Our sheet store moves flat steel sheet between stacks, saws and lasers with a 1 t hoist, using chains and clamps that mark the sheet and need two people. We want a vacuum lifter for sheet metal that hangs below the hook and is worked by one person.

1. Quantity: 60 a year.
2. Load: one sheet, carried flat, up to 600 kg from 1.5 m length upward and up to 300 kg below that. At the weakest vacuum at which lifting is allowed, it must still hold twice the load.
3. Sheet sizes from 1,100 x 600 mm to 3,000 x 1,500 mm, set by hand without tools. Some sheets have cut-outs.
4. Thin sheet may lie 20 mm out of flat, with local slopes of 5 degrees. It must not be dished by the suction.
5. Fully spread, the lifter must fit a bay of 2.4 x 1.3 m. From sheet to the hook's bearing point: 850 mm at most. Mass: 100 kg at most.
6. Hook: bowl 44 mm across, section at the saddle 26 mm wide and 33 mm deep.
7. Supply on the crane: 400 V three-phase with earth, 16 A IEC 60309 connector. It runs without a break through a shift.
8. If the supply fails, the full load must stay safely held for 5 minutes. Light and sound must warn of weak vacuum even with the mains dead, and a parked lifter must be silent.
9. The operator guides the load from one side and lets go of it there, by two deliberate actions. The handle must bear 400 N.
10. Indoors, 5 to 40 °C, with oil, scale and grit on the sheets. The vacuum must be readable, and worn seals must be changeable on site by hand.

The designer's answer:

**How much suction, and where**

600 kg weighs 5.9 kN. I set -60 kPa as the weakest vacuum for lifting and let the pump work to -80 kPa. Twice the load at -60 kPa then needs 0.196 m² of sealed area.

Four pads would need to seal on 250 mm each, even with perfect sharing, and a 3 m sheet would hang on two rows about 1.7 m apart. Six pads in three rows halve that span, and sag grows with its fourth power. Eight would add valves and hoses without helping the short sheets. I take six pads of 250 mm and count on a seal at 240 mm: 0.0452 m² x 60 kPa = 2.7 kN each.

Even sharing gives 981 N a pad. With three rows, sharing depends on where the outer ones stand. At 0.29 of the sheet's length from its middle I estimate 900 to 1,120 N, which leaves a factor of 2.4. Far from that, in or out, some pads take much more. The full load is therefore tied to that setting. A rule alone won't hold a sheet up: stiff springs must go between guides and stem nuts, to share the load at any setting and on bowed plate. Their rate has to be worked out and tested for at most 2.7 / 2 = 1.35 kN a pad, and they take some of the spare hook height.

**A beam that is also the tank**

A dead pump must not mean a dropped sheet, so I need a reservoir. A separate tank would add mass and take room under the hook. A closed beam does both jobs: 70 x 70 x 4 tube has 3,830 mm² of bore, and 1,968 mm of it holds 7.5 litres. Opened at -80 kPa onto about a litre of pads and hoses, it settles at 7.5 x 80 / 8.5, or about -70 kPa, at once.

As a beam, its worst case is an outer row 994 mm from the middle. Two pads and their bar pull with 2.35 kN, 702 mm beyond the flange's end: 1.65 kN m on 20.6 cm³ is 80 MPa, in S235. End plugs and port bosses are welded airtight. The beam is hot-dip galvanised through a G3/4 vent in each end, which coats the inside too.

**Sliding rows and pads**

The middle crossbar is welded under the beam. The outer two hang from short 80 x 80 x 4 tubes that run on it with 2 mm of play. Rollers would be wasted on a slide that is moved only when the sheet size changes: about 11 kg at a friction of 0.3 takes some 32 N. The closed tube carries the load and an M8 wing screw only holds the place. The stems stand 41.5 mm to one side of their bar and the slider's half length is 43 mm, so the load does not tip it.

The crossbars are 50 x 50 x 3. A pad 419 mm out pulls with 1,120 N on a lever of 372 mm from the middle bar's plate: 416 N m on 7.8 cm³, or 53 MPa. Pad holders slide on the bars in the same way, between stop screws. The pad field runs from about 922 x 511 to 2,156 x 1,088 mm.

Each pad hangs on a 12 mm C45 stem in two dry bushes, with 30 mm of spring travel. The spring rate is 79,000 x 2.2⁴ / (8 x 17.8³ x 8.5) = 4.8 N/mm, so it presses with 19 N extended and 164 N compressed. The ball at the stem's foot, held by a brass nut, lets the pad tilt nearly 7 degrees. In a lift, nuts on top of the guide carry the load, not the spring.

The pad is a turned aluminium disc with a nitrile seal stretched over its rim. Nitrile stands the oil. A ring and ribs inside the lip support thin sheet, and a 100 micron filter in each pad stops grit. Each pad has its own ball valve, so one over a cut-out can be shut.

**Keeping the hook low**

A pump on the hoist's trolley would save height here, but would need a suction hose down to the lifter. I stand a plate arch on the beam and put the pump in its window. The hook then bears 737 mm above the sheet. The arch is 12 mm S355. Above the eye, 23 mm of metal spans 92 mm. As a freely supported strip under 6.8 kN it sees 6,770 x 92 / 4 / 1,058 = 147 MPa.  The left leg is wide enough for the mains inlet, the right one for the alarm.

The arch bolts to the beam's flange with eight M10, so that one can be painted and the other galvanised and leak-tested alone. Cheeks brace it front to back and carry the handle.

**Pump and supply**

An ejector would need compressed air, which the crane lacks. I buy an oil-lubricated vane pump of 5 m³/h with its motor. Emptying the beam takes 7.5 / 1.39 x ln(101 / 21) = 8.5 s. The most that ideal isothermal compression asks is 1.39 l/s x 37.3 kPa = 52 W. The 0.25 kW motor gives 0.86 N m at 2,780 rpm, which leaves room for friction. The rotor sits on the motor's shaft, without gears, and the unit is rated for continuous duty. A non-return valve closes the beam when the pump stops.

**Letting go, and warning**

A hand slide valve stands 80 mm behind the handlebar. One way it joins beam and pads; 12 mm the other way it shuts the beam and vents the pads. A sprung catch blocks the sleeve, so the operator lifts a lever and then slides. The catch's spring gives 450 N mm on a 72 mm lever, about 6 N at the finger. The catch drops only in the last 1.5 mm, so the sleeve must be pushed home until it clicks. Short of that, one knock can drop the sheet. A switch at the catch must sound the siren once the catch has stayed up for 2 s with the sleeve off release. Its place, its cable's way and its input on the alarm's board have to be worked out.

The handlebar is 22 x 2 tube. 400 N in the middle of its 576 mm span gives 57.6 N m on 577 mm³, or 100 MPa. At the end of one grip it puts 490 N on the nearer arm: 490 x 532 / 3,960 = 66 MPa across the arm's bolt holes.

The alarm runs on a 9 V battery. It reads the beam's vacuum, a switch on the pads' side and a switch at the valve. It sleeps only with the valve at release and the pads vented. At an estimated 2.6 mAh a day, 0.55 Ah lasts about half a year. Its tube enters the beam through a 0.5 mm orifice, so a torn tube leaks about a tenth of what the pump still draws at -80 kPa.

**Sixty a year**

That volume suits laser-cut plate, sawn tube, turned round parts and welding. Manifolds are sawn bar with drilled ports. Only the pad seal gets a mould, because lip, ribs and rim groove have to be one piece.

Hoses of 10 mm bore run in high loops, since each outer bar travels 617 mm. Signal cables are clipped along the left arm and the back of the arch.

**Putting it together**

Weld, coat and leak-test the beam. Build pads and holders, and slide four of them onto the outer bars. Bolt the pump into the arch and the arch to the beam, and fit the other two holders to the middle bar. Slide on the outer bars and close the ends with stop plates. Then come handle, valve, manifolds, wiring and hoses, and last the vacuum, alarm and proof-load tests. In service, seals are meant to pull off by hand, and four screws open the alarm for its battery.

**Check against the brief**

- 60 a year: met, with one mould.
- 600 kg at twice the load: 2.4 by estimate with the outer rows at 0.29 of the length, to be proved by test; missed at settings far from there, where full load is forbidden until the springs at the stem nuts are proved. Until then the rating plate allows 250 kg at most there and on stiff bowed plate: with the pads equally far out on both sides one pad may take half, or 1.23 kN, which leaves 2.7 / 1.23 = 2.2. 300 kg on shorter sheets: met on flat sheet near that setting, at 2.8 even with two thirds of it on the middle pads; missed on stiff bowed plate and far from that setting, where one pad may take half, or 1.47 kN: 2.7 / 1.47 = 1.8. The 250 kg limit holds there too, until the springs are proved.
- Sheet sizes: met, 922 x 511 to 2,156 x 1,088 mm of pad field, without tools. Cut-outs: met by the six shut-off valves at reduced load only. With the pads set equally far out, each side of the beam carries half the sheet, so with one pad shut 600 kg is missed, at 2 x 2.7 / 2.95 = 1.8 at best, and with two shut on one side or at one end it can fall, at 2.7 / 2.95 = 0.9. The rating plate therefore allows 250 kg at most with one or two pads shut, since one pad may then take half, or 1.23 kN, and no lift with more shut. Would the buyer accept that limit?
- 20 mm and 5 degrees: met in travel, with 30 mm and nearly 7 degrees. Sealing on bowed sheet and freedom from dishing are to be tested. A stiff bowed plate would not load all six stems, so it may not be lifted at full load until those springs are proved.
- Bay: met, 2,156 x 1,128 mm. Hook height: met, 737 mm, which leaves 113 mm for the springs at the stem nuts. Mass: about 90 kg by estimate, to be weighed.
- Hook: met; the eye is 92 mm wide at the top and 131 mm high, for a section of 26 x 33 mm, and the 44 mm bowl takes the 12 mm plate.
- Supply and duty: met by the 16 A inlet and the continuously rated pump.
- Five minutes without mains: to be tested. From -75 to -60 kPa, 8.5 litres may take in 8.5 x 15 / 101 = 1.26 litres of air, so leakage must stay under 4.2 cm³/s.
- Warning and silence when parked: to be tested with the controller's firmware, which is a separate job.
- Two-action release at the handle: missed when the sleeve stops short of its click, since the catch then stays up and one knock can drop the sheet; met only with the catch down. 400 N: met, 100 MPa in the handlebar, where S235 yields at 235.
- Environment: nitrile and filters suit it; life is to be tested. Readable vacuum: met by a 63 mm gauge. Seal change by hand: to be tested.

Two trade-offs remain. The slides run steel on steel, without liners, and will wear their zinc. There is no separate stop button: the mains switch stops only the pump, and the load stays held.

The model below still lacks the springs at the stem nuts and the switch at the catch. It can't be released without both.

design.py (build123d, millimetres) builds the pieces and their assembly, and ends with product, the parts list, where each made piece names the folder of its shop programs. Its other words: bodies: what moves as one, the first standing still; joins: how the copies of a body hold; joints: a tree, each at 0 in the pose drawn; stops: copies that meet at the end of a range; followers: pushed along until they touch; springs: their two ends; cables: drawn only; order: each copy with the way it comes from, and how far; show: about six seconds of the product at work; stands: false if it is held, hung or bolted down; mounted: what a wall, door or bench holds; carries: the load of its use; yearly: how many are made in a year; spec: the ratings, loads, sizes and flows of such a product; drives: what moves each axis; tools: tool points with their payload. Part 1 of 4:

FILE: design.py
"""Six-pad vacuum lifter for sheet metal, 600 kg. X runs along the beam, Y along the crossbars; the pads' lips lie on z = 0."""

from collections import namedtuple
from math import acos, asin, atan2, cos, degrees, hypot, radians, sin, sqrt, tan

from build123d import *


UP = (Align.CENTER, Align.CENTER, Align.MIN)
DOWN = (Align.CENTER, Align.CENTER, Align.MAX)
SIDES = (-1, 1)

# ---- Threads: major diameter, pitch, tap drill, clearance hole
Thread = namedtuple("Thread", "d pitch drill clear")
M2, M3, M4, M5 = Thread(2, 0.4, 1.6, 2.4), Thread(3, 0.5, 2.5, 3.4), Thread(4, 0.7, 3.3, 4.5), Thread(5, 0.8, 4.2, 5.5)
M6, M8, M10 = Thread(6, 1, 5, 6.6), Thread(8, 1.25, 6.8, 9), Thread(10, 1.5, 8.5, 11)
FINE_M12, M24, M28 = Thread(12, 1.5, 10.5, 12.5), Thread(24, 1.5, 22.5, 25), Thread(28, 1, 27, 28.6)
G34 = Thread(26.441, 1.814, 24.5, 27)  # ISO 228 G3/4
G14 = Thread(13.157, 1.337, 11.8, 13.5)  # ISO 228 G1/4
G18 = Thread(9.728, 0.907, 8.8, 10)  # ISO 228 G1/8
Drilled = namedtuple("Drilled", "at along d depth thread tap_depth", defaults=(None, 0))  # a hole with a 118 degree point
PORT_TAP, PORT_DRILL, AIRWAY = 12, 15, 8  # depths and bore of a G1/4 port
M4_WASHER, M6_WASHER = 0.8, 1.6  # ISO 7089
BREAK, THREAD_LEAD = 0.5, 1  # chamfers on turned edges and at the start of a thread

# ---- Beam: it is the vacuum reservoir
BEAM_OVERALL, BEAM, BEAM_Z = 2000, 70, 175
BEAM_WALL = 4
STOP_T, STOP_PROUD, STOP_SCREWS = 4, 4, 36
STOP_UNDER = 2  # the lower lip catches a slider that the pads push up
BEAM_L, BEAM_TOP, BEAM_UNDER = BEAM_OVERALL - 2 * STOP_T, BEAM_Z + BEAM / 2, BEAM_Z - BEAM / 2
PLUG_T, PLUG_W, PLUG_BEVEL = 12, 69, 2.5  # it lies on the tube's end, clear of the bore; the bevel takes the weld, which is dressed flush
BEAM_TUBE_L = BEAM_L - 2 * PLUG_T
VENT_PLUG_L, VENT_OFF = 12, 16  # the beam is too long for the plating bath, so it is hot-dip galvanised on its side, through a front and a rear vent of 24.5
VENT_PROUD, VENT_ROOM = 3, 28  # a taper plug binds 1.5 to 5 proud, and stands in a hole of the stop plate
RELIEF_D, RELIEF_PITCH = 12, 225  # three holes in the flange vent its lap on the beam in the zinc bath
BOSS_D, BOSS_H, BOSS_SPIGOT, BOSS_SPIGOT_H, BOSS_SEAT = 25, 10, 17.8, 4, 18
DRAIN_BOSS_D, DRAIN_BOSS_H, DRAIN_SPIGOT, DRAIN_SEAT = 16, 3, 13.8, 14  # it gives the plug its whole thread
TEE_X, CHECK_X, DRAIN_X = -135, 110, 116
FLANGE_L, FLANGE_W, FLANGE_T, WAIST_W, WAIST_L, WAIST_RUN = 586, 136, 10, 80, 140, 100
FLANGE_BOLTS = [(s * x, t * 52) for s in SIDES for x in (194, 256) for t in SIDES]
BASE_TOP = BEAM_TOP + 2 * FLANGE_T

# ---- Crossbars
BAR_L, BAR, BAR_X, BAR_Z = 950, 50, 490, 105
BAR_WALL = 3
BAR_TOP = BAR_Z + BAR / 2
BAR_STOP_Y, CAP_HEAD, CAP_DEEP = 453, 5, 12
BAR_INNER_STOP_Y = 96  # keeps two pads from meeting
RIVET_NUT_HOLE, RIVET_NUT_HEAD, RIVET_NUT_L, RIVET_NUT_THREAD = 7, 0.6, 11.9, 5.5  # M5 with a reduced head, for the stop screws
# A crossbar's plate stands out past both tubes, so that its seams lie open: two from below along the crossbar, two from above along the slider or beam.
# The shorter pair, 64 long and 72 apart with a throat of 3, bears one pad at full reach (981 N, 411 N m) with 42 MPa.
BAR_PLATE_W, BAR_PLATE_PROUD, BAR_PLATE_T = 64, 12, 4
SPACER_T = BEAM_UNDER - BAR_TOP
SLIDER, SLIDER_WALL, SLIDER_L = 80, 4, 86
SLIDE_PLAY = 2  # of slider and sleeve, 0.2 at the least with the tubes' tolerances and the zinc; weight and wing screw take it up
SLIDER_TOP = BEAM_TOP + SLIDER_WALL
LUG_T, LUG_H = 6, 18
WELD_NUT_AF, WELD_NUT_H, WELD_NUT_HOLE = 14, 6.5, 10.5  # DIN 929 M8
KNOB_SPAN, KNOB_H, KNOB_HUB, KNOB_CAP, KNOB_STUD, BAR_KNOB_ANGLE = 40, 22, 16, 11, 20, 20

# ---- Pad holders and pads
PAD_Y = 135
SLEEVE, SLEEVE_WALL, SLEEVE_L = 60, 4, 60
GUIDE_D, GUIDE_L, GUIDE_Z = 25, 72, 73
GUIDE_TOP = GUIDE_Z + GUIDE_L
STEM_X = BAR / 2 + SLEEVE_WALL + GUIDE_D / 2
POCKET_D, POCKET_L = 21, 28  # the spring's room in the guide
BUSH_BORE, BUSH_OD, BUSH_L = 12, 14, 15  # sold 0.05 over, for an H7 seat
STEM_D, STEM_THREAD_L, STEM_LEAD, STEM_SUNK = 11.95, 24, 0.3, 4  # the thread runs out, with no relief; the shoulder stays inside the guide and carries nothing
STEM_WASHER, JAM_NUT_H = 2, 5  # ISO 7089 and ISO 4035; the two nuts are tightened against each other and set the pad's height, and the washer bears on 137 mm2 of the guide
BALL_D, BALL_Z, BALL_PLAY, TOMMY_D, TOMMY_Z = 18, 30, 0.1, 4, 24
NUT_Z, NUT_SHANK, NUT_HEAD, NUT_AF, NUT_BORE, NUT_RELIEF, NUT_RELIEF_L = 25, 14, 4, 30, 15.2, 21.6, 3
NUT_TOP = NUT_Z + NUT_SHANK + NUT_HEAD
SPRING_OD, SPRING_WIRE, SPRING_COILS, SPRING_FREE = 20, 2.2, 8.5, 62
SPRING_L, STROKE = GUIDE_Z + POCKET_L - NUT_TOP, GUIDE_Z - NUT_TOP
DISC_D, DISC_FACE_D, DISC_UNDER, DISC_RIM, DISC_TOP, RIM_BREAK = 184, 162, 17, 24, 28, 1
HUB_D, HUB_TOP_D, HUB_TOP = 70, 52, NUT_Z + NUT_SHANK
SOCKET_FLOOR, SOCKET_THREAD_L = 20.9, 15.5
PAD_PORT_R = 62
SCREEN_D, SCREEN_T, SCREEN_PRESS = 16, 2, 0.1  # a filter in each pad keeps scale and grit from the valves
PAD_D, COLLAR_D, COLLAR_TOP, SKIRT_ROOT, LIP_H = 250, 204, 29, 16, 3
REST_OD, REST_ID, REST_Z = 190, 168, 7  # the ring that bears on the sheet
SOLE_Z, RIBS, RIB_W = 11, (15, 45), 6  # ribs on the rubber sole keep a thin sheet flat
SOLE_PORT, SOLE_GROOVE_W, SOLE_GROOVE_H = 8, 12, 2  # a groove round the port's circle joins the sole's holes to it at any angle
SEAL_STRETCH, SEAL_BEAD = 3, 1.4  # the seal is pulled over the disc's rim, so that it can be changed by hand; load and vacuum press its bead onto the rim
CHANNELS, CHANNEL_W, CHANNEL_H = 6, 5, 2.5  # they lead the vacuum through ribs and ring to the lip
PADS = [(x, s * PAD_Y, 1 if x == 0 and s > 0 else -1) for x in (-BAR_X, 0, BAR_X) for s in SIDES]  # bar, place on it, side of the stem

# ---- Arch; heights count from the base's top
ARCH_W, ARCH_H, ARCH_CROWN, ARCH_SHOULDER, ARCH_R = 560, 530, 96, 323, 45
ARCH_T = 12
WINDOW_SILL, WINDOW_TOP, WINDOW_TOP_W, WINDOW_LEFT, WINDOW_RIGHT, WINDOW_R = 28, 358, 224, -191, 208, 30
BULGE_X, BULGE_FROM, BULGE_RISE = -172, 222, 19
EYE_R, EYE_Y, EYE_LOW_R, EYE_LOW_Y = 46, 461, 33, 409
CHEEK_T, CHEEK_H, CHEEK_FOOT, CHEEK_TIP = 8, 288, 110, 24
CHEEK_X = ARCH_W / 2 + CHEEK_T  # outer face
SHELF_L, SHELF_W, SHELF_T = 108, 130, 6
RATING_L, RATING_W, RATING_T, RATING_AT, RATING_ANGLE = 102, 52, 0.5, (154, 370), -44
INLET_AT, INLET_W, INLET_H, INLET_D, INLET_SCREWS = (-230, 281), 80, 64, 34, (64, 48)
INLET_NOSE, INLET_TILT, SHROUD_D, SHROUD_L = 56, 15, 49.5, 48  # IEC 60309, 16 A, 3P+E
INLET_SEAM_Z, INLET_RIB = 14, 3
INLET_TAB_W, INLET_TAB_L, INLET_TAB_T = 12, 26, 2.5
SWITCH_AT, SWITCH_W, SWITCH_H, SWITCH_BASE, SWITCH_LID, SWITCH_SCREWS, ROCKER_SWING = (-230, 174), 65, 84, 36, 20, 60, 20
ENTRY_Z, ENTRY_H, MAINS_D = 19, 12, 7  # cable entries of inlet and switch
EARTH_AT, EARTH_TAG_T, EARTH_WASHER, GLAND_H, TERMINALS_H, TERMINALS_Z = (-230, 180), 0.8, 1.2, 22, 20, 12

# ---- Handle
HANDLE_Y, HANDLE_Z, HANDLE_D, HANDLE_WALL, HANDLE_L = -560, 413, 22, 2, 824
ARM_T, ARM_ROOT, ARM_TIP_R, ARM_TAIL = 6, 72, 24, 20
ARM_BOLT_Y, ARM_BOLT_Z, ARM_BOLTS = -28, 272, 36
ARM_REACH, ARM_RISE = ARM_BOLT_Y - HANDLE_Y, HANDLE_Z - ARM_BOLT_Z
ARM_ANGLE = degrees(atan2(ARM_RISE, ARM_REACH))
HOSE_SLOT_AT, HOSE_SLOT_L, HOSE_SLOT_W = 275, 54, 28  # along the right arm
GROMMET_WALL, GROMMET_LIP = 2, 2
GRIP_D, GRIP_L, GRIP_END, GRIP_BORE = 30, 120, 4, 21.2  # it is stretched onto the tube

# ---- Manifolds, slide valve and fittings
MANIFOLD_W, MANIFOLD_H, MANIFOLD_BORE_Z, MANIFOLD_SCREW_Z = 25, 40, 26, 8  # bore and screws
CHEEK_MANIFOLD_L, CHEEK_MANIFOLD_Z, CHEEK_MANIFOLD_SCREWS, TOP_PORT_Y = 124, 342, 36, 42
BAR_MANIFOLD_L, BAR_MANIFOLD_SCREWS = 44, 26
VALVE_Y, VALVE_Z = -480, 433
BLOCK_W, BLOCK_L, BLOCK_H, BLOCK_Y, BLOCK_Z, BLOCK_PORT_IN = 30, 80, 25, -465, 386, 13.5
BLOCK_SCREWS = (1, 33)  # along the block
RISER_AF = 18
SPINDLE_D, SPINDLE_AF, SPINDLE_HEX, SPINDLE_THREAD_L, SPINDLE_BORE = 16, 22, 7, 9, 7.5
VALVE_D, VALVE_L, VALVE_STROKE = 25, 28, 12
VALVE_RIB_D, VALVE_RIB_W, VALVE_RIBS = 28, 2, (3, 7, 11)  # for the fingers, clear of the catch
VALVE_BORE, VALVE_MOUTH, VALVE_RING_IN, VALVE_GROOVE_D, VALVE_GROOVE_W, VALVE_ROOM_L, CROSS_HOLE = 16.1, 16.6, 4, 19.55, 2.5, 14, 3.2
BAND_D, BAND_FLAT, BAND_RAMP = 15.2, 3.4, 1.1  # the pads' holes lie in a sunk band with ramps, where the O-ring passes them untouched
SPINDLE_L = SPINDLE_HEX + VALVE_STROKE + VALVE_L
CROSS_AT = [SPINDLE_L - VALVE_L / 2 + z for z in (-6, 4)]  # reservoir and pads; the outer O-ring keeps its full squeeze for 3.2 of the stroke
SPINDLE_X = -CHEEK_X + BLOCK_PORT_IN + RISER_AF / 2
# The pawl fills 10 of the 12 between sleeve and hexagon: it drops with 1.5 to spare, and the hexagon backs it after 0.5. However it rocks, the sleeve slides 2 at most,
# and the O-ring 2.55 with a plate 0.3 thin and the play in its groove.
CATCH_T, CATCH_W, CATCH_L, CATCH_LEVER, CATCH_LEVER_ANGLE, CATCH_SWING = 10, 12, 62, 72, -75, 10
CATCH_BORE = 6.03  # reamed, for the screw's h8 shoulder
CATCH_Y, CATCH_PIVOT, CATCH_SHOULDER, CATCH_PIN, CATCH_PIN_R, CATCH_PIN_L, CATCH_PIN_DEEP = -442, 6, 20, 4, 24, 30, 9
CATCH_REST = degrees(atan2(VALVE_Z - BLOCK_Z, CATCH_Y - VALVE_Y) + asin((SPINDLE_D + CATCH_W) / 2 / hypot(VALVE_Z - BLOCK_Z, CATCH_Y - VALVE_Y)))
CATCH_PIN_ANGLE = radians(CATCH_REST + CATCH_LEVER_ANGLE + CATCH_SWING) + asin((CATCH_W + CATCH_PIN) / 2 / CATCH_PIN_R)
CATCH_PIN_Y, CATCH_PIN_Z = CATCH_Y - CATCH_PIN_R * cos(CATCH_PIN_ANGLE), BLOCK_Z + CATCH_PIN_R * sin(CATCH_PIN_ANGLE)
COIL_WIRE, COIL_R, COIL_TURNS, COIL_PITCH, COIL_FREE = 1.6, 4.5, 3.5, 1.75, 38  # the catch's spring, wound up by 38 degrees as it is fitted: 350 N mm at rest and 450 lifted, 6 N at the finger
COIL_LEG, COIL_TAIL, TANG_L, TANG_R, TANG_HOLE = 24, 27, 8, 3.2, 2  # its leg hooks into the lever, and its tail lies under the stop pin
COIL_TAIL_ANGLE = degrees(CATCH_PIN_ANGLE - asin((COIL_R + (COIL_WIRE + CATCH_PIN) / 2) / CATCH_PIN_R))
COIL_WRAP = 360 * COIL_TURNS - COIL_TAIL_ANGLE
COIL_L = COIL_PITCH * COIL_WRAP / 360
HOSE_D, HOSE_BORE, TUBE_D = 15, 10, 6
TAIL_THREAD, TAIL_AF, TAIL_HEX, TAIL_L, TAIL_BORE = 8, 17, 6, 24, 7.5
ELBOW_THREAD, ELBOW_BODY, ELBOW_AXIS, ELBOW_TAIL, ELBOW_GAP = 11, 14, 8.4, 19, 3
COCK_L, COCK_THREAD, COCK_AF, COCK_BALL, COCK_STEM, COCK_H, COCK_HANDLE = 42, 9, 20, 11.2, 5, 27, 22
TEE_L, TEE_BODY, TEE_AXIS = 44, 18, 14
CHECK_L, CHECK_AF, SOCKET_L, SOCKET_AF = 36, 27, 22, 19
PUSH_L, PUSH_AXIS, PUSH_REACH = 18, 14, 21
ORIFICE_D, ORIFICE_L = 0.5, 2  # with the alarm's tube torn out it lets in 0.03 l/s of air, a tenth of what the pump draws at -80 kPa
GAUGE_D, GAUGE_DEPTH, GAUGE_RISE, GAUGE_BACK = 62, 27.5, 40.5, 9.5

# ---- Pump, bought with its motor as one unit; lengths count from the motor's flange
PUMP_X, PUMP_Y = 64, 0
MOTOR_H, MOTOR_L, MOTOR_D, MOTOR_FEET_A, MOTOR_FEET = 63, 190, 114, 100, (40, 120)  # feet as IEC 63
MOTOR_FLANGE, MOTOR_FOOT_T = 90, 7
MOTOR_CASE, MOTOR_STACK, MOTOR_AIR, MOTOR_CORE, MOTOR_BEARINGS = 102, 94, 50, (-110, -50), (-18, -146)
COWL_L, BOX_W, BOX_AT, BOX_TOP = 60, 72, -44, 99
NAME_PLATE_L, NAME_PLATE_W, NAME_PLATE_RIVETS = 66, 32, 56
SIDE_BOSS_D, SIDE_BOSSES = 12, 46  # they take the feet when the motor is mounted on its side
SHAFT_D, SHAFT_L, SHAFT_HOLE = 12, 41, 13
PUMP_Z = BASE_TOP + WINDOW_SILL + SHELF_T + MOTOR_H
SHELF_X = PUMP_X - sum(MOTOR_FEET) / 2
PUMP_FLANGE_T, CYLINDER_L, CYLINDER_D, CYLINDER_FINS, PUMP_INLET_Z, PUMP_INLET_D = 10, 46, 78, 20, 28, 24
HOOD_D, HOOD_L, HOOD_WALL, HOOD_END, HOOD_R, HOOD_RIBS, HOOD_SCREWS = 96, 28, 7, 8, 4, 3, 74
SILENCER_Y, HOOD_DRAIN_Z = 16, 12
SIGHT_Y, SIGHT_AF = -22, 19  # the oil's sight glass
FILTER_D, FILTER_NECK, FILTER_H, FILTER_LID = 54, 12, 60, 10

# ---- Alarm; sizes count from the middle of the box's back
ALARM_AT, ALARM_W, ALARM_H, ALARM_D = (243, 199), 60, 96, 44
ALARM_WALL, ALARM_FLOOR, ALARM_LID, ALARM_R, ALARM_POST, ALARM_PILOT = 2.5, 3, 3, 4, 8, 2.3
INSERT_D, INSERT_L = 4, 6  # heat-set M3, for the lid that comes off at each change of battery
ALARM_PLATE_H, ALARM_PLATE_T, ALARM_EARS = 124, 4, [(-21, 55), (21, 55), (0, -55)]
ALARM_POSTS = [(s * 25, t * 43) for s in SIDES for t in SIDES]
ALARM_FLOOR_SCREWS = [(14, -30), (-14, 30)]
ALARM_ENTRIES, ENTRY_D = [(18, -18), (18, 6)], 5  # for the cables of pad switch and release switch, from behind the arch
SHORT_GLAND, LONG_GLAND, GLAND_ROOM = 8, 15, 13  # the long thread lines the holes in arch and alarm plate
BREATHER_AT, BREATHER_D, BREATHER_HOLE, BREATHER_LIP = (32, 18), 12, 6, 1.5  # in the left wall: the vacuum switch measures against the air in the box
SENSOR_AT, SENSOR_D, SENSOR_L, SENSOR_STUD, SENSOR_NUT = (8, 17), 20, 30, 10, 16
BATTERY_AT, BATTERY_W, BATTERY_H, BATTERY_D, CRADLE_H = (-12, -12), 26.5, 51.5, 17.5, 5  # 6LR61 with its clip
BOARD_AT, BOARD_W, BOARD_H, BOARD_T, BOARD_GAP, BOARD_HOLES = (0, 19), 48, 36, 1.6, 7, [(-19, -12), (19, -12)]
BOARD_PLUGS = {"battery": (-16, 13.5), "vacuum": (-7, -12), "siren": (7, -12), "switches": (17.5, 1.5)}  # keyed sockets on its back
LAMPS, LAMP_D = [(11, 31), (11, 16)], 5
SIREN_AT, SIREN_D, SIREN_FACE, SIREN_L, SIREN_NUT = (0, -24), 34, 4, 21, 4
LAMP_PITCH, LAMP_LEAD, LAMP_HOLE, LAMP_RISE = 2.54, 0.7, 0.9, 4  # the LEDs stand on their leads

# ---- The alarm's two switches and their cables
MICRO_L, MICRO_H, MICRO_T, MICRO_TOP, MICRO_PITCH, MICRO_HOLE = 19.8, 14.2, 6.4, 7.3, 9.5, 2.35  # the release switch, with its potted base; heights count from its holes
MICRO_HINGE, MICRO_REACH, MICRO_LIFT, MICRO_SWING, MICRO_LEVER_W = (-8.6, 7.6), 16, 12.5, 10.5, 3.6
ROLLER_D, ROLLER_RISE, MICRO_OUTLET = 4.8, 3.4, -4.5
MICRO_X, MICRO_PRESSED = -249, 14.4  # the roller stands at 16.8, switches at 14.8 and ends at 14; the sleeve works it in the last 3 of its stroke, with the pads wide open
MICRO_Z = VALVE_Z - VALVE_D / 2 - MICRO_PRESSED
BRACKET_T, BRACKET_R, BRACKET_H, BRACKET_W, BRACKET_L, BRACKET_FOOT = 2, 2, 13, 24, 50, (6.5, 20.5)  # the foot's two edges count forward from the switch
BRACKET_SCREWS, BRACKET_SCREWS_Y = 20, 14
MICRO_SET, BRACKET_SLOT_Y = 2, 7.5  # the riser is backed off by up to a turn to point along the handlebar, so the switch is set upward in two slots; they run through the bend into the foot
BRACKET_SLOT_Z = MICRO_Z + MICRO_SET - BLOCK_Z - BLOCK_H / 2
NUT_PLATE_L, NUT_PLATE_W = 16, 6  # it takes the switch's screws behind the slots
PAD_SWITCH_AF, PAD_SWITCH_HEX, PAD_SWITCH_D, PAD_SWITCH_BODY, PAD_SWITCH_H = 24, 10, 22, 28, 42
SIGNAL_D = 3
CLIP_W, CLIP_T, CLIP_H, CLIP_BEND, CLIP_HOLE, CLIP_REACH = 10, 1.2, 2.6, 1, 4.4, 8  # nylon P-clips for M4
ARM_GROMMET_AT, ARM_GROMMET_D, ARM_GROMMET_LIP, ARM_GROMMET_BORE = (-499, 407), 8, 1.2, 4
ARM_CLIPS, SILL_CLIPS, SILL_CLIP_Y = (340, 110), (-240, -80, 80, 240), 22  # along the left arm's outer face and the back of the arch

# ---- The hoist's hook and chain
HOOK_YAW, HOOK_BOWL, HOOK_Z, HOOK_SHANK, BLOCK_HEIGHT = 30, 22, 757, 90, 34
CHAIN_D, CHAIN_P, CHAIN_W, CHAIN_N = 9, 27, 30, 10


# ---------------------------------------------------------------- holes that are drilled in a jig
def tapped(at, along, thread, tap_depth, depth=None):
    """A tapped hole; without a depth it goes through a wall of tap_depth."""
    return Drilled(at, along, thread.drill, depth, thread, tap_depth) if depth else Drilled(at, along, thread.drill, tap_depth + 3 * thread.pitch, thread, tap_depth + 2 * thread.pitch)


def drill(holes):
    """Cuts these holes into the piece that is being built."""
    for hole in holes:
        with Locations(Plane(hole.at, z_dir=hole.along)):
            Cylinder(hole.d / 2, hole.depth, align=UP, mode=Mode.SUBTRACT)
            if hole.thread:
                Cylinder(hole.thread.d / 2, hole.tap_depth, align=UP, mode=Mode.SUBTRACT)
            with Locations((0, 0, hole.depth)):
                Cone(hole.d / 2, 0, hole.d / 2 / tan(radians(59)), align=UP, mode=Mode.SUBTRACT)


IN = (0, 0, -1)
BEAM_HOLES = [*[Drilled((x, -BEAM / 2, 0), (0, 1, 0), BOSS_SEAT, BEAM_WALL + 1) for x in (TEE_X, CHECK_X)], Drilled((DRAIN_X, 0, -BEAM / 2), (0, 0, 1), DRAIN_SEAT, BEAM_WALL + 1)]
PLUG_HOLES = [tapped((0, s * STOP_SCREWS / 2, 0), (0, 0, 1), M5, 7.5, 9) for s in SIDES] + [tapped((VENT_OFF, 0, 0), (0, 0, 1), G34, PLUG_T)]
BOSS_HOLES = [tapped((0, 0, BOSS_H), IN, G14, BOSS_H + BOSS_SPIGOT_H)]
DRAIN_BOSS_HOLES = [tapped((0, 0, DRAIN_BOSS_H), IN, G18, DRAIN_BOSS_H + BOSS_SPIGOT_H)]
BAR_HOLES = [Drilled((0, s * y, BAR / 2), IN, RIVET_NUT_HOLE, BAR_WALL + 1) for y in (BAR_STOP_Y, BAR_INNER_STOP_Y) for s in SIDES]
SLIDER_HOLES = [Drilled((0, -SLIDER / 2, 0), (0, 1, 0), WELD_NUT_HOLE, SLIDER_WALL + 1)]
SLEEVE_HOLES = [Drilled((-SLEEVE / 2, 0, 0), (1, 0, 0), WELD_NUT_HOLE, SLEEVE_WALL + 1)]
LUG_HOLES = [tapped((s * BAR_MANIFOLD_SCREWS / 2, MANIFOLD_SCREW_Z, LUG_T), IN, M5, LUG_T) for s in SIDES]
STEM_HOLES = [Drilled((STEM_D / 2, 0, TOMMY_Z), (-1, 0, 0), TOMMY_D, STEM_D + 1)]
INLET_FIXINGS = [(INLET_AT[0] + s * INLET_SCREWS[0] / 2, INLET_AT[1] + t * INLET_SCREWS[1] / 2) for s in SIDES for t in SIDES]
SWITCH_FIXINGS = [(SWITCH_AT[0] + s * 20, SWITCH_AT[1] + s * SWITCH_SCREWS / 2) for s in SIDES]
ALARM_FIXINGS = [(ALARM_AT[0] + x, ALARM_AT[1] + y) for x, y in ALARM_EARS]
ALARM_GLANDS = [(ALARM_AT[0] + x, ALARM_AT[1] + y) for x, y in ALARM_ENTRIES]
ARCH_HOLES = [*[tapped((*p, ARCH_T), IN, M4, ARCH_T) for p in INLET_FIXINGS], *[Drilled((*p, ARCH_T), IN, M4.clear, ARCH_T + 1) for p in SWITCH_FIXINGS],
              *[tapped((*p, ARCH_T), IN, M5, ARCH_T) for p in (*ALARM_FIXINGS, EARTH_AT)], *[tapped((*p, ARCH_T), IN, FINE_M12, ARCH_T) for p in (INLET_AT, *ALARM_GLANDS)],
              *[tapped((x, SILL_CLIP_Y, 0), (0, 0, 1), M4, 7.5, 9) for x in SILL_CLIPS]]
ARM_CLIP_FIXINGS = [(round(x * cos(radians(ARM_ANGLE)), 1), round(x * sin(radians(ARM_ANGLE)) - CLIP_REACH, 1)) for x in ARM_CLIPS]
ARM_HOLES = [tapped((*p, ARM_T), IN, M4, ARM_T) for p in ARM_CLIP_FIXINGS]
CHEEK_HOLES = [tapped((s * CHEEK_MANIFOLD_SCREWS / 2, CHEEK_MANIFOLD_Z + MANIFOLD_SCREW_Z - BASE_TOP, CHEEK_T), IN, M5, CHEEK_T) for s in SIDES]
ALARM_PLATE_HOLES = [tapped((*p, ALARM_PLATE_T), IN, M3, ALARM_PLATE_T) for p in ALARM_FLOOR_SCREWS]
BLOCK_PORT = (BLOCK_PORT_IN - BLOCK_W / 2, VALVE_Y - BLOCK_Y)
BRACKET_Y = VALVE_Y - MICRO_T / 2  # the face that the release switch lies on
BLOCK_HOLES = [tapped((BLOCK_PORT[0], -BLOCK_L / 2, 0), (0, 1, 0), G14, 14.1, 16.5), Drilled((BLOCK_PORT[0], -BLOCK_L / 2, 0), (0, 1, 0), AIRWAY, BLOCK_L / 2 + BLOCK_PORT[1] - AIRWAY / 2),  # a test port
               tapped((*BLOCK_PORT, BLOCK_H / 2), IN, G14, BLOCK_H), *[tapped((-BLOCK_W / 2, y, 0), (1, 0, 0), M5, 12, 14) for y in BLOCK_SCREWS],
               tapped((BLOCK_W / 2, CATCH_Y - BLOCK_Y, 0), (-1, 0, 0), M5, 11, 13), Drilled((BLOCK_W / 2, round(CATCH_PIN_Y - BLOCK_Y, 2), round(CATCH_PIN_Z - BLOCK_Z, 2)), (-1, 0, 0), CATCH_PIN, CATCH_PIN_DEEP + 1),
               *[tapped((s * BRACKET_SCREWS / 2, BRACKET_Y - BRACKET_SCREWS_Y - BLOCK_Y, BLOCK_H / 2), IN, M3, 7, 8.5) for s in SIDES]]
BRACKET_FIXINGS = [(BLOCK_W / 2 - CHEEK_X - MICRO_X + s * BRACKET_SCREWS / 2, -BRACKET_SCREWS_Y) for s in SIDES]
NUT_PLATE_HOLES = [tapped((s * MICRO_PITCH / 2, 0, BRACKET_T), IN, M2, BRACKET_T) for s in SIDES]
TANG_AT = Vector(COIL_LEG, -COIL_R).rotate(Axis.Z, -CATCH_REST)
CATCH_HOLES = [Drilled((0, 0, CATCH_T), IN, CATCH_BORE, CATCH_T + 2), Drilled((round(TANG_AT.X, 2), round(TANG_AT.Y, 2), CATCH_T), IN, TANG_HOLE, CATCH_T + 1)]


def manifold_holes(length, screws, top_ports=()):
    """A G1/4 port at each end of one airway, a third on the +x side, more on top, and two screw holes under them."""
    z = MANIFOLD_BORE_Z - MANIFOLD_H / 2
    holes = [tapped((0, s * length / 2, z), (0, -s, 0), G14, PORT_TAP, PORT_DRILL) for s in SIDES]
    holes += [Drilled((0, s * length / 2, z), (0, -s, 0), AIRWAY, length / 2 + 1) for s in SIDES]
    holes += [tapped((MANIFOLD_W / 2, 0, z), (-1, 0, 0), G14, 10.5, 13)]
    holes += [Drilled((MANIFOLD_W / 2, s * screws / 2, MANIFOLD_SCREW_Z - MANIFOLD_H / 2), (-1, 0, 0), M5.clear, MANIFOLD_W + 1) for s in SIDES]
    return holes + [tapped((0, y, MANIFOLD_H / 2), IN, G14, 13.5, 16) for y in top_ports]


CHEEK_MANIFOLD_HOLES = manifold_holes(CHEEK_MANIFOLD_L, CHEEK_MANIFOLD_SCREWS, (-TOP_PORT_Y, TOP_PORT_Y))
BAR_MANIFOLD_HOLES = manifold_holes(BAR_MANIFOLD_L, BAR_MANIFOLD_SCREWS)


# ---------------------------------------------------------------- beam and crossbars
def square_tube(size, wall, plane):
    """The section of a square precision tube, EN 10305-5, with its inner seam scarfed: sides within 0.3 to 0.5, wall within 0.35."""
    with BuildSketch(plane) as section:
        RectangleRounded(size, size, 2 * wall)
        RectangleRounded(size - 2 * wall, size - 2 * wall, wall, mode=Mode.SUBTRACT)
    return section.sketch


def make_beam():
    with BuildPart() as beam:
        extrude(square_tube(BEAM, BEAM_WALL, Plane.YZ), BEAM_TUBE_L / 2, both=True)
        drill(BEAM_HOLES)
    return beam.part


def make_beam_plug():
    """Its outer face lies on z = 0, its bevel toward the tube."""
    with BuildPart() as plug:
        with BuildSketch():
            RectangleRounded(PLUG_W, PLUG_W, 2 * BEAM_WALL - (BEAM - PLUG_W) / 2)
        extrude(amount=PLUG_T)
        chamfer(plug.edges().group_by(Axis.Z)[-1], PLUG_BEVEL)
        drill(PLUG_HOLES)
    return plug.part


def make_stop_plate():
    with BuildPart() as plate:
        with BuildSketch():
            with Locations((0, (STOP_PROUD - STOP_UNDER) / 2)):
                RectangleRounded(BEAM, BEAM + STOP_PROUD + STOP_UNDER, 4)
            with GridLocations(0, STOP_SCREWS, 1, 2):
                Circle(M5.clear / 2, mode=Mode.SUBTRACT)
            with Locations((VENT_OFF, 0)):
                Circle(VENT_ROOM / 2, mode=Mode.SUBTRACT)
        extrude(amount=STOP_T)
    return plate.part


def weld_boss(d, height, spigot, holes):
    with BuildPart() as boss:
        Cylinder(d / 2, height, align=UP)
        Cylinder(spigot / 2, BOSS_SPIGOT_H, align=DOWN)
        chamfer([boss.edges().sort_by(Axis.Z)[0], boss.edges().sort_by(Axis.Z)[-1]], BREAK)
        drill(holes)
    return boss.part


def make_port_boss():
    return weld_boss(BOSS_D, BOSS_H, BOSS_SPIGOT, BOSS_HOLES)


def make_drain_boss():
    return weld_boss(DRAIN_BOSS_D, DRAIN_BOSS_H, DRAIN_SPIGOT, DRAIN_BOSS_HOLES)


def make_flange_plate():
    """The beam's flange and the arch's base: waisted under the pump, with eight bolt holes."""
    with BuildPart() as plate:
        with BuildSketch() as outline:
            RectangleRounded(FLANGE_L, FLANGE_W, 6)
            for s in SIDES:
                Polygon(*[(s * x, s * y / 2) for x, y in ((-WAIST_L / 2 - WAIST_RUN, FLANGE_W), (-WAIST_L / 2, WAIST_W), (WAIST_L / 2, WAIST_W), (WAIST_L / 2 + WAIST_RUN, FLANGE_W))], align=None, mode=Mode.SUBTRACT)
            fillet(outline.vertices().filter_by_position(Axis.X, -FLANGE_L / 2 + 20, FLANGE_L / 2 - 20), 40)
            with Locations(*FLANGE_BOLTS):
                Circle(M10.clear / 2, mode=Mode.SUBTRACT)
        extrude(amount=FLANGE_T)
    return plate.part


def make_beam_flange():
    with BuildPart() as flange:
        add(make_flange_plate())
        with GridLocations(RELIEF_PITCH, 0, 3, 1):
            Hole(RELIEF_D / 2)
    return flange.part


def make_crossbar():
    with BuildPart() as bar:
        extrude(square_tube(BAR, BAR_WALL, Plane.XZ), BAR_L / 2, both=True)
        drill(BAR_HOLES)
    return bar.part


def make_bar_plate(tube=SLIDER, thickness=BAR_PLATE_T):
    with BuildPart() as plate:
        with BuildSketch():
            RectangleRounded(BAR_PLATE_W, tube + 2 * BAR_PLATE_PROUD, 3)
        extrude(amount=thickness)
    return plate.part


def make_bar_spacer():
    return make_bar_plate(BEAM, SPACER_T)


def make_slider():
    with BuildPart() as slider:
        extrude(square_tube(SLIDER, SLIDER_WALL, Plane.YZ), SLIDER_L / 2, both=True)
        drill(SLIDER_HOLES)
    return slider.part


def make_manifold_lug():
    with BuildPart() as lug:
        with BuildSketch() as outline:
            Rectangle(BAR_MANIFOLD_L, LUG_H, align=(Align.CENTER, Align.MIN))
            fillet(outline.vertices().group_by(Axis.Y)[-1], 4)
        extrude(amount=LUG_T)
        drill(LUG_HOLES)
    return lug.part


# ---------------------------------------------------------------- holders and pads
def make_pad_sleeve():
    with BuildPart() as sleeve:
        extrude(square_tube(SLEEVE, SLEEVE_WALL, Plane.XZ), SLEEVE_L / 2, both=True)
        drill(SLEEVE_HOLES)
    return sleeve.part


def make_stem_guide():
    with BuildPart() as guide:
        Cylinder(GUIDE_D / 2, GUIDE_L, align=UP)
        Cylinder(BUSH_OD / 2, GUIDE_L, align=UP, mode=Mode.SUBTRACT)  # H7, for the bushes
        Cylinder(POCKET_D / 2, POCKET_L, align=UP, mode=Mode.SUBTRACT)
        rims = guide.edges().filter_by(GeomType.CIRCLE).group_by(Axis.Z)
        chamfer(rims[0] + rims[-1], BREAK)
    return guide.part


def make_stem():
    shoulder = GUIDE_TOP - STEM_SUNK - BALL_Z
    with BuildPart() as stem:
        Sphere(BALL_D / 2)
        Cylinder(STEM_D / 2, shoulder, align=UP)
        chamfer(stem.edges().sort_by(Axis.Z)[-1], STEM_LEAD)
        with Locations((0, 0, shoulder)):
            Cylinder(M10.d / 2, STEM_THREAD_L, align=UP)
        chamfer(stem.edges().sort_by(Axis.Z)[-1], THREAD_LEAD)
        drill(STEM_HOLES)
    return stem.part


def make_ball_nut():
    with BuildPart() as nut:
        Cylinder(M24.d / 2, NUT_SHANK - NUT_RELIEF_L, align=UP)
        chamfer(nut.edges().sort_by(Axis.Z)[0], THREAD_LEAD)
        Cylinder(NUT_RELIEF / 2, NUT_SHANK, align=UP)
        with BuildSketch(Plane.XY.offset(NUT_SHANK)):
            RegularPolygon(NUT_AF / 2, 6, major_radius=False)
        extrude(amount=NUT_HEAD)
        Cylinder(NUT_BORE / 2, NUT_SHANK + NUT_HEAD, align=UP, mode=Mode.SUBTRACT)
        Cylinder((BALL_D + BALL_PLAY) / 2, BALL_Z - NUT_Z, align=UP, mode=Mode.SUBTRACT)
        with Locations((0, 0, BALL_Z - NUT_Z)):
            Sphere((BALL_D + BALL_PLAY) / 2, arc_size1=0, align=None, mode=Mode.SUBTRACT)
    return nut.part


DISC_OUTLINE = [(0, DISC_UNDER), (DISC_D / 2, DISC_UNDER), (DISC_D / 2, DISC_RIM), (DISC_FACE_D / 2, DISC_RIM), (DISC_FACE_D / 2, DISC_TOP),
                (HUB_D / 2, DISC_TOP), (HUB_TOP_D / 2, HUB_TOP), (0, HUB_TOP)]


def make_pad_disc():
    with BuildPart() as disc:
        with BuildSketch(Plane.XZ):
            Polygon(*DISC_OUTLINE, align=None)
        revolve(axis=Axis.Z)
        chamfer([e for e in disc.edges().filter_by(GeomType.CIRCLE) if e.radius > DISC_D / 2 - 1], RIM_BREAK)
        with Locations((0, 0, HUB_TOP)):
            Hole(M24.drill / 2, HUB_TOP - SOCKET_FLOOR)
            CounterSinkHole(M24.d / 2, M24.d / 2 + BREAK, SOCKET_THREAD_L, 90)
        with Locations(Plane((PAD_PORT_R, 0, DISC_UNDER), z_dir=IN)):
            CounterBoreHole(G14.d / 2, SCREEN_D / 2, SCREEN_T)
    return disc.part


def make_pad_seal():
    collar, lip, disc, face = COLLAR_D / 2, PAD_D / 2, (DISC_D - SEAL_STRETCH) / 2, DISC_FACE_D / 2
    ribs = [(r + x, z) for r in RIBS for x, z in ((-RIB_W / 2 - 1, SOLE_Z), (-RIB_W / 2, REST_Z), (RIB_W / 2, REST_Z), (RIB_W / 2 + 1, SOLE_Z))]
    bead = [(face + 4, DISC_RIM), (face + 5, DISC_RIM - SEAL_BEAD), (face + 7, DISC_RIM - SEAL_BEAD), (face + 8, DISC_RIM)]
    with BuildPart() as seal:
        with BuildSketch(Plane.XZ) as section:
            Polygon((face, DISC_RIM), *bead, (disc, DISC_RIM), (disc, DISC_UNDER), (0, DISC_UNDER), (0, SOLE_Z), *ribs, (REST_ID / 2 - 1, SOLE_Z), (REST_ID / 2, REST_Z), (REST_OD / 2, REST_Z), (collar - 2, REST_Z + 3),
                    (lip - 10, LIP_H + 1), (lip - 3, 0), (lip, 0), (lip - 0.2, LIP_H), (lip - 9, LIP_H + 6), (collar + 0.5, SKIRT_ROOT), (collar, COLLAR_TOP),
                    (face + 2, COLLAR_TOP), (face, DISC_TOP), align=None)
            fillet([v for v in section.vertices() if collar - 0.1 < v.X < collar + 1], 3)
            fillet([v for v in section.vertices() if abs(v.X - lip + 9.5) < 0.6], 15)
        revolve(axis=Axis.Z)
        with BuildSketch(Plane.XY.offset(REST_Z)):
            with PolarLocations(RIB_W, CHANNELS):
                Rectangle(collar - RIB_W, CHANNEL_W, align=(Align.MIN, Align.CENTER))
        extrude(amount=CHANNEL_H, mode=Mode.SUBTRACT)
        with BuildSketch(Plane.XY.offset(DISC_UNDER)):
            Circle(PAD_PORT_R + SOLE_GROOVE_W / 2)
            Circle(PAD_PORT_R - SOLE_GROOVE_W / 2, mode=Mode.SUBTRACT)
        extrude(amount=-SOLE_GROOVE_H, mode=Mode.SUBTRACT)
        with PolarLocations(PAD_PORT_R, CHANNELS):
            Hole(SOLE_PORT / 2)
    return seal.part


def make_pad_spring():
    with BuildPart() as spring:
        with BuildSketch():
            Circle(SPRING_OD / 2)
            Circle(SPRING_OD / 2 - SPRING_WIRE, mode=Mode.SUBTRACT)
        extrude(amount=SPRING_L)
    return spring.part


# ---------------------------------------------------------------- arch and handle
def make_arch():
    half, top = ARCH_W / 2, WINDOW_TOP_W / 2
    with BuildPart() as arch:
        with BuildSketch() as outline:
            Polygon((-half, 0), (half, 0), (half, ARCH_SHOULDER), (ARCH_CROWN / 2, ARCH_H), (-ARCH_CROWN / 2, ARCH_H), (-half, ARCH_SHOULDER), align=None)
            fillet(outline.vertices().filter_by_position(Axis.Y, ARCH_SHOULDER, ARCH_H), ARCH_R)
        extrude(amount=ARCH_T)
        with BuildSketch() as window:
            Polygon((WINDOW_LEFT, WINDOW_SILL), (WINDOW_RIGHT, WINDOW_SILL), (WINDOW_RIGHT, WINDOW_TOP - WINDOW_RIGHT + top), (top, WINDOW_TOP), (-top, WINDOW_TOP),
                    (BULGE_X, WINDOW_TOP + BULGE_X + top + 8), (BULGE_X, BULGE_FROM + BULGE_RISE), (WINDOW_LEFT, BULGE_FROM), align=None)
            fillet(window.vertices().filter_by_position(Axis.Y, BULGE_FROM + BULGE_RISE + 1, WINDOW_TOP), WINDOW_R)
            fillet(window.vertices().filter_by_position(Axis.Y, 0, BULGE_FROM + BULGE_RISE), 6)
        extrude(amount=ARCH_T, mode=Mode.SUBTRACT)
        extrude(belt((0, EYE_LOW_Y), EYE_LOW_R, (0, EYE_Y), EYE_R), ARCH_T, mode=Mode.SUBTRACT)  # the pear-shaped eye
        drill(ARCH_HOLES)
    return arch.part


def belt(a, ra, b, rb):
    """Two circles and the tangents between them."""
    way, spread = atan2(b[1] - a[1], b[0] - a[0]), acos((ra - rb) / hypot(b[0] - a[0], b[1] - a[1]))
    on = lambda c, r, t: (c[0] + r * cos(way + t), c[1] + r * sin(way + t))
    with BuildSketch() as shape:
        with BuildLine():
            Line(on(a, ra, -spread), on(b, rb, -spread))
            ThreePointArc(on(b, rb, -spread), on(b, rb, 0), on(b, rb, spread))
            Line(on(b, rb, spread), on(a, ra, spread))
            ThreePointArc(on(a, ra, spread), on(a, -ra, 0), on(a, ra, -spread))
        make_face()
    return shape.sketch


def make_arch_base():
    return make_flange_plate()


def make_cheek():
    with BuildPart() as cheek:
        with BuildSketch() as outline:
            Polygon((-CHEEK_FOOT / 2, 0), (CHEEK_FOOT / 2, 0), (CHEEK_TIP / 2, CHEEK_H), (-CHEEK_TIP / 2, CHEEK_H), align=None)
            fillet(outline.vertices().group_by(Axis.Y)[-1], 4)
            with Locations(*[(-ARM_BOLT_Y, ARM_BOLT_Z - BASE_TOP + s * ARM_BOLTS / 2) for s in SIDES]):
                Circle(M10.clear / 2, mode=Mode.SUBTRACT)
        extrude(amount=CHEEK_T)
        drill(CHEEK_HOLES)
    return cheek.part


MOTOR_FIXINGS = [(PUMP_X - x, PUMP_Y + s * MOTOR_FEET_A / 2) for x in MOTOR_FEET for s in SIDES]


def make_pump_shelf():
    with BuildPart() as shelf:
        with BuildSketch():
            RectangleRounded(SHELF_L, SHELF_W, 6)
            with GridLocations(MOTOR_FEET[1] - MOTOR_FEET[0], MOTOR_FEET_A, 2, 2):
                Circle(M6.clear / 2, mode=Mode.SUBTRACT)
        extrude(amount=SHELF_T)
    return shelf.part


def make_arm(side):
    """x runs forward from between the two bolts. The left arm carries the valve block and the release switch's cable; the right one lets its hose through."""
    edge = lambda s: (ARM_REACH - s * ARM_TIP_R * sin(radians(ARM_ANGLE)), ARM_RISE + s * ARM_TIP_R * cos(radians(ARM_ANGLE)))
    nose = (ARM_REACH + ARM_TIP_R * cos(radians(ARM_ANGLE)), ARM_RISE + ARM_TIP_R * sin(radians(ARM_ANGLE)))
    with BuildPart() as arm:
        with BuildSketch() as outline:
            with BuildLine():
                Polyline(edge(1), (0, ARM_ROOT / 2), (-ARM_TAIL, ARM_ROOT / 2), (-ARM_TAIL, -ARM_ROOT / 2), (0, -ARM_ROOT / 2), edge(-1))
                ThreePointArc(edge(-1), nose, edge(1))
            make_face()
            fillet(outline.vertices().filter_by_position(Axis.X, -ARM_TAIL, 0), 8)
            with GridLocations(0, ARM_BOLTS, 1, 2):
                Circle(M10.clear / 2, mode=Mode.SUBTRACT)
            with Locations((ARM_REACH, ARM_RISE)):
                Circle(HANDLE_D / 2 + 0.2, mode=Mode.SUBTRACT)
            if side < 0:
                with Locations(*[(ARM_BOLT_Y - BLOCK_Y - y, BLOCK_Z - ARM_BOLT_Z) for y in BLOCK_SCREWS]):
                    Circle(M5.clear / 2, mode=Mode.SUBTRACT)
                with Locations((ARM_BOLT_Y - ARM_GROMMET_AT[0], ARM_GROMMET_AT[1] - ARM_BOLT_Z)):
                    Circle(ARM_GROMMET_D / 2, mode=Mode.SUBTRACT)
            else:
                with Locations((HOSE_SLOT_AT, HOSE_SLOT_AT * ARM_RISE / ARM_REACH)):
                    SlotOverall(HOSE_SLOT_L, HOSE_SLOT_W, rotation=ARM_ANGLE, mode=Mode.SUBTRACT)
        extrude(amount=ARM_T)
        if side < 0:
            drill(ARM_HOLES)
    return arm.part


def make_left_arm():
    return make_arm(-1)


def make_right_arm():
    return make_arm(1)


def make_handlebar():
    with BuildPart() as bar:
        with BuildSketch(Plane.YZ):
            Circle(HANDLE_D / 2)
            Circle(HANDLE_D / 2 - HANDLE_WALL, mode=Mode.SUBTRACT)
        extrude(amount=HANDLE_L / 2, both=True)
    return bar.part


def make_rating_plate():
    with BuildPart() as plate:
        with BuildSketch():
            RectangleRounded(RATING_L, RATING_W, 2)
        extrude(amount=RATING_T)
    return plate.part


# ---------------------------------------------------------------- manifolds, valve block and catch
def make_cheek_manifold():
    with BuildPart() as block:
        Box(MANIFOLD_W, CHEEK_MANIFOLD_L, MANIFOLD_H)
        drill(CHEEK_MANIFOLD_HOLES)
    return block.part


def make_bar_manifold():
    with BuildPart() as block:
        Box(MANIFOLD_W, BAR_MANIFOLD_L, MANIFOLD_H)
        drill(BAR_MANIFOLD_HOLES)
    return block.part


def make_valve_block():
    with BuildPart() as block:
        Box(BLOCK_W, BLOCK_L, BLOCK_H)
        drill(BLOCK_HOLES)
    return block.part


def make_valve_catch():
    """A bell crank: its spring holds its pawl on the spindle, in the sleeve's way, until a finger lifts the lever."""
    with BuildPart() as catch:
        with BuildSketch():
            Circle(CATCH_W / 2 + 3)
            for angle, length in ((0, CATCH_L), (CATCH_LEVER_ANGLE, CATCH_LEVER)):
                with Locations(Rot(0, 0, angle) * Pos(length / 2, 0)):
                    SlotCenterToCenter(length, CATCH_W)
        extrude(amount=CATCH_T)
        drill(CATCH_HOLES)
    return catch.part


def bracket_foot():
    near, far = BRACKET_FOOT
    with BuildSketch() as foot:
        with Locations((BRACKET_W / 2, -near)):
            Rectangle(BRACKET_L, far - near, align=(Align.MAX, Align.MAX))
        fillet(foot.vertices().sort_by_distance((BRACKET_W / 2, -near))[1:], BRACKET_T)
        with Locations(*BRACKET_FIXINGS):
            Circle(M3.clear / 2, mode=Mode.SUBTRACT)
    return foot.sketch


def bracket_slots(start, end, plane=Plane.XY):
    """The release switch's two slots, with the centres of their ends at these places along the plane's y."""
    with BuildSketch(plane) as slots:
        with Locations(*[(s * MICRO_PITCH / 2, (start + end) / 2) for s in SIDES]):
            SlotCenterToCenter(end - start, M2.clear, rotation=90)
    return slots.sketch


def make_switch_bracket():
    """Its foot lies on z = 0, clear of the riser; the release switch lies on y = 0, on the tab that is bent up from it."""
    near = BRACKET_FOOT[0]
    with BuildPart() as bracket:
        with BuildSketch(Plane.YZ) as section:
            Polygon((-near, 0), (0, 0), (0, BRACKET_H), (-BRACKET_T, BRACKET_H), (-BRACKET_T, BRACKET_T), (-near, BRACKET_T), align=None)
            fillet(section.vertices().sort_by_distance((0, 0))[0], BRACKET_R + BRACKET_T)
            fillet(section.vertices().sort_by_distance((-BRACKET_T, BRACKET_T))[0], BRACKET_R)
        extrude(amount=BRACKET_W / 2, both=True)
        fillet(bracket.edges().filter_by(Axis.Y).group_by(Axis.Z)[-1], BRACKET_T)
        extrude(bracket_foot(), BRACKET_T)
        extrude(bracket_slots(0, BRACKET_SLOT_Z, Plane.XZ), BRACKET_R + BRACKET_T, mode=Mode.SUBTRACT)
        extrude(bracket_slots(-BRACKET_SLOT_Y, 0), BRACKET_T, mode=Mode.SUBTRACT)
    return bracket.part


def make_nut_plate():
    with BuildPart() as plate:
        with BuildSketch():
            RectangleRounded(NUT_PLATE_L, NUT_PLATE_W, BRACKET_T)
        extrude(amount=BRACKET_T)
        drill(NUT_PLATE_HOLES)
    return plate.part


COIL_END = Pos(0, 0, -COIL_L) * Rot(0, 0, COIL_TAIL_ANGLE) * Pos(0, COIL_R)  # where the tail leaves the coil


def make_catch_spring():
    """Its leg lies on z = 0, its tang points to +z, and its coil runs to -z; lifting the catch winds it tighter."""
    with BuildPart() as spring:
        with BuildSketch(Plane.XY.offset(COIL_WIRE / 2)):  # the coils as a plain ring
            Circle(COIL_R + COIL_WIRE / 2)
            Circle(COIL_R - COIL_WIRE / 2, mode=Mode.SUBTRACT)
        extrude(amount=-COIL_L - COIL_WIRE)
        with BuildLine(Plane.XZ.offset(COIL_R)):
            FilletPolyline((0, 0), (COIL_LEG, 0), (COIL_LEG, TANG_L), radius=TANG_R)
        with BuildSketch(Plane.YZ):
            with Locations((-COIL_R, 0)):
                Circle(COIL_WIRE / 2 - 0.01)
        sweep()
        with Locations(COIL_END * Rot(0, 90, 0)):
            Cylinder(COIL_WIRE / 2 - 0.01, COIL_TAIL, align=UP)
    return spring.part

# ---------------------------------------------------------------- alarm
def make_alarm_plate():
    with BuildPart() as plate:
        with BuildSketch():
            RectangleRounded(ALARM_W, ALARM_PLATE_H, ALARM_R)
            with Locations(*ALARM_EARS):
                Circle(M5.clear / 2, mode=Mode.SUBTRACT)
            with Locations(*ALARM_ENTRIES):
                Circle(GLAND_ROOM / 2, mode=Mode.SUBTRACT)
        extrude(amount=ALARM_PLATE_T)
        drill(ALARM_PLATE_HOLES)
    return plate.part


def make_alarm_box():
    with BuildPart() as box:
        with BuildSketch():
            RectangleRounded(ALARM_W, ALARM_H, ALARM_R)
        extrude(amount=ALARM_D)
        with BuildSketch(Plane.XY.offset(ALARM_FLOOR)):
            Rectangle(ALARM_W - 2 * ALARM_WALL, ALARM_H - 2 * ALARM_WALL)
            with Locations(*ALARM_POSTS):
                RectangleRounded(ALARM_POST, ALARM_POST, 2, mode=Mode.SUBTRACT)
        extrude(amount=ALARM_D, mode=Mode.SUBTRACT)
        with BuildSketch(Plane.XY.offset(ALARM_FLOOR)):  # the battery's cradle
            with Locations(BATTERY_AT):
                Rectangle(BATTERY_W + 5, BATTERY_H + 5)
                Rectangle(BATTERY_W + 1, BATTERY_H + 1, mode=Mode.SUBTRACT)
        extrude(amount=CRADLE_H)
        with Locations(*[(*p, ALARM_D) for p in ALARM_POSTS]):
            Hole(INSERT_D / 2, INSERT_L + 2)
        with Locations(*[(*p, ALARM_FLOOR) for p in ALARM_FLOOR_SCREWS]):
            Hole(M3.clear / 2, ALARM_FLOOR)
        with Locations(*[(*p, ALARM_FLOOR) for p in ALARM_ENTRIES]):
            Hole(ENTRY_D / 2, ALARM_FLOOR)
        with Locations(Plane((-ALARM_W / 2, *BREATHER_AT), z_dir=(-1, 0, 0))):
            Hole(BREATHER_HOLE / 2, ALARM_WALL)
        with Locations(Plane((SENSOR_AT[0], ALARM_H / 2, SENSOR_AT[1]), z_dir=(0, 1, 0))):
            Hole(G18.clear / 2 + 0.2, ALARM_WALL)
    return box.part


BOARD_FIXINGS = [(BOARD_AT[0] + x, BOARD_AT[1] + y) for x, y in BOARD_HOLES]


def make_alarm_lid():
    with BuildPart() as lid:
        with BuildSketch():
            RectangleRounded(ALARM_W, ALARM_H, ALARM_R)
        extrude(amount=ALARM_LID)
        chamfer(lid.edges().group_by(Axis.Z)[-1], 0.8)
        with Locations(*BOARD_FIXINGS):
            Cylinder(3.5, BOARD_GAP, align=DOWN)
        with Locations((BATTERY_AT[0], BATTERY_AT[1] + 10)):  # a rib keeps the battery in its cradle
            Box(16, 4, ALARM_D - ALARM_FLOOR - BATTERY_D - 0.4, align=DOWN)
        with Locations(*[(*p, ALARM_LID / 2) for p in BOARD_FIXINGS]):
            Cylinder(ALARM_PILOT / 2, BOARD_GAP + ALARM_LID / 2, align=DOWN, mode=Mode.SUBTRACT)
        with BuildSketch():
            with Locations(*ALARM_POSTS):
                Circle(M3.clear / 2)
            with Locations(*LAMPS):
                Circle(LAMP_D / 2 + 0.3)
            with Locations(SIREN_AT):
                Circle(M28.clear / 2)
        extrude(amount=ALARM_LID, mode=Mode.SUBTRACT)
    return lid.part


def make_alarm_board():
    with BuildPart() as board:
        with BuildSketch():
            Rectangle(BOARD_W, BOARD_H)
            with Locations(*BOARD_HOLES):
                Circle(1.6, mode=Mode.SUBTRACT)
            with Locations(*[(x - BOARD_AT[0] + s * LAMP_PITCH / 2, y - BOARD_AT[1]) for x, y in LAMPS for s in SIDES]):
                Circle(LAMP_HOLE / 2, mode=Mode.SUBTRACT)
        extrude(amount=BOARD_T)
    return board.part


# ---------------------------------------------------------------- bought: fasteners
def hexagon(af, z=0):
    with BuildSketch(Plane.XY.offset(z)) as section:
        RegularPolygon(af / 2, 6, major_radius=False)
    return section.sketch


def make_screw(d, length, head, height, key, crown=0.1):
    """A cap, button or pan head screw; crown is the share of the head's height that is rounded."""
    with BuildPart() as screw:
        Cylinder(head / 2, height, align=UP)
        fillet(screw.edges().sort_by(Axis.Z)[-1], crown * height)
        Cylinder(d / 2, length, align=DOWN)
        chamfer(screw.edges().sort_by(Axis.Z)[0], 0.12 * d)
        extrude(hexagon(key, height), -0.55 * height, mode=Mode.SUBTRACT)
    return screw.part


CAP_HEADS = {2: 3.8, 4: 7, 5: 8.5, 6: 10}  # ISO 4762


def make_cap_screw(d, length):
    return make_screw(d, length, CAP_HEADS[d], d, max(d - 1, 1.5))


def make_button_screw(d, length):  # ISO 7380
    return make_screw(d, length, 1.9 * d, 0.55 * d, {3: 2, 4: 2.5, 5: 3}[d], 0.85)


def make_tapping_screw(length):
    with BuildPart() as screw:
        Cylinder(2.75, 2.4, align=UP)
        fillet(screw.edges().sort_by(Axis.Z)[-1], 1.2)
        Cylinder(1.45, length - 2.3, align=DOWN)
        with Locations((0, 0, -length)):
            Cone(0.3, 1.45, 2.3, align=UP)
        with Locations((0, 0, 2.4)):
            for turn in (0, 90):
                Box(3, 0.6, 1.2, rotation=(0, 0, turn), align=DOWN, mode=Mode.SUBTRACT)
    return screw.part


def make_ring(bore, outside, height):
    """Washers and bushes."""
    with BuildPart() as ring:
        Cylinder(outside / 2, height, align=UP)
        Hole(bore / 2)
    return ring.part


def make_nut(d, af, height, collar=0, flange=0):
    """Plain, nylon-insert (collar) or flange nut."""
    with BuildPart() as nut:
        extrude(hexagon(af), height)
        Cone(af / 2 + 1.73 * height, af / 2 - 0.2, height, align=UP, mode=Mode.INTERSECT)
        if collar:
            Cylinder(af / 2 - 0.5, height + collar, align=UP)
            fillet(nut.edges().sort_by(Axis.Z)[-1], collar / 2)
        if flange:
            Cylinder(flange / 2, 2, align=UP)
        Hole(d / 2)
    return nut.part


def make_weld_nut():
    with BuildPart() as nut:
        extrude(hexagon(WELD_NUT_AF), WELD_NUT_H)
        Cylinder(WELD_NUT_HOLE / 2 - 0.1, 0.8, align=DOWN)
        Hole(M8.d / 2)
    return nut.part


def make_rivet_nut():
    with BuildPart() as nut:
        Cylinder(3.95, RIVET_NUT_HEAD, align=UP)
        Cylinder(RIVET_NUT_HOLE / 2 - 0.05, RIVET_NUT_L, align=DOWN)  # the collar that setting folds up behind the wall is left out
        chamfer(nut.edges().sort_by(Axis.Z)[0], 0.4)
        Hole(M5.d / 2)
        with Locations((0, 0, RIVET_NUT_THREAD - RIVET_NUT_L)):
            Cylinder(2.8, RIVET_NUT_L, align=UP, mode=Mode.SUBTRACT)
    return nut.part


def make_insert():
    with BuildPart() as insert:
        Cylinder(INSERT_D / 2, INSERT_L, align=DOWN)
        Hole(M3.d / 2)
    return insert.part


def make_flange_bolt(length):
    with BuildPart() as bolt:
        extrude(hexagon(15), 9.2)
        Cone(7.5 + 1.73 * 9.2, 7.3, 9.2, align=UP, mode=Mode.INTERSECT)
        Cylinder(11.1, 2, align=UP)
        Cylinder(M10.d / 2, length, align=DOWN)
        chamfer(bolt.edges().sort_by(Axis.Z)[0], 1)
    return bolt.part


def make_shoulder_screw():
    with BuildPart() as screw:
        Cylinder(CATCH_PIVOT / 2, CATCH_SHOULDER, align=UP)
        Cylinder(M5.d / 2, 9.5, align=DOWN)
        with Locations((0, 0, CATCH_SHOULDER)):
            Cylinder(5, 4.5, align=UP)
        extrude(hexagon(3, CATCH_SHOULDER + 4.5), -2.4, mode=Mode.SUBTRACT)
    return screw.part


def make_pin(d, length):
    with BuildPart() as pin:
        Cylinder(d / 2, length, align=UP)
        chamfer(pin.edges().filter_by(GeomType.CIRCLE), 0.1 * d)
    return pin.part


def make_spring_pin(d, length):
    """ISO 8752: sold 0.5 over, and drawn as its drilled hole closes it."""
    with BuildPart() as pin:
        Cylinder(d / 2, length, align=DOWN)
        chamfer(pin.edges().filter_by(GeomType.CIRCLE), 0.75, 0.1 * d)
        Hole(0.3 * d)
        with Locations((0, -d / 2, 0)):
            Box(0.12 * d, d, length, align=DOWN, mode=Mode.SUBTRACT)
    return pin.part
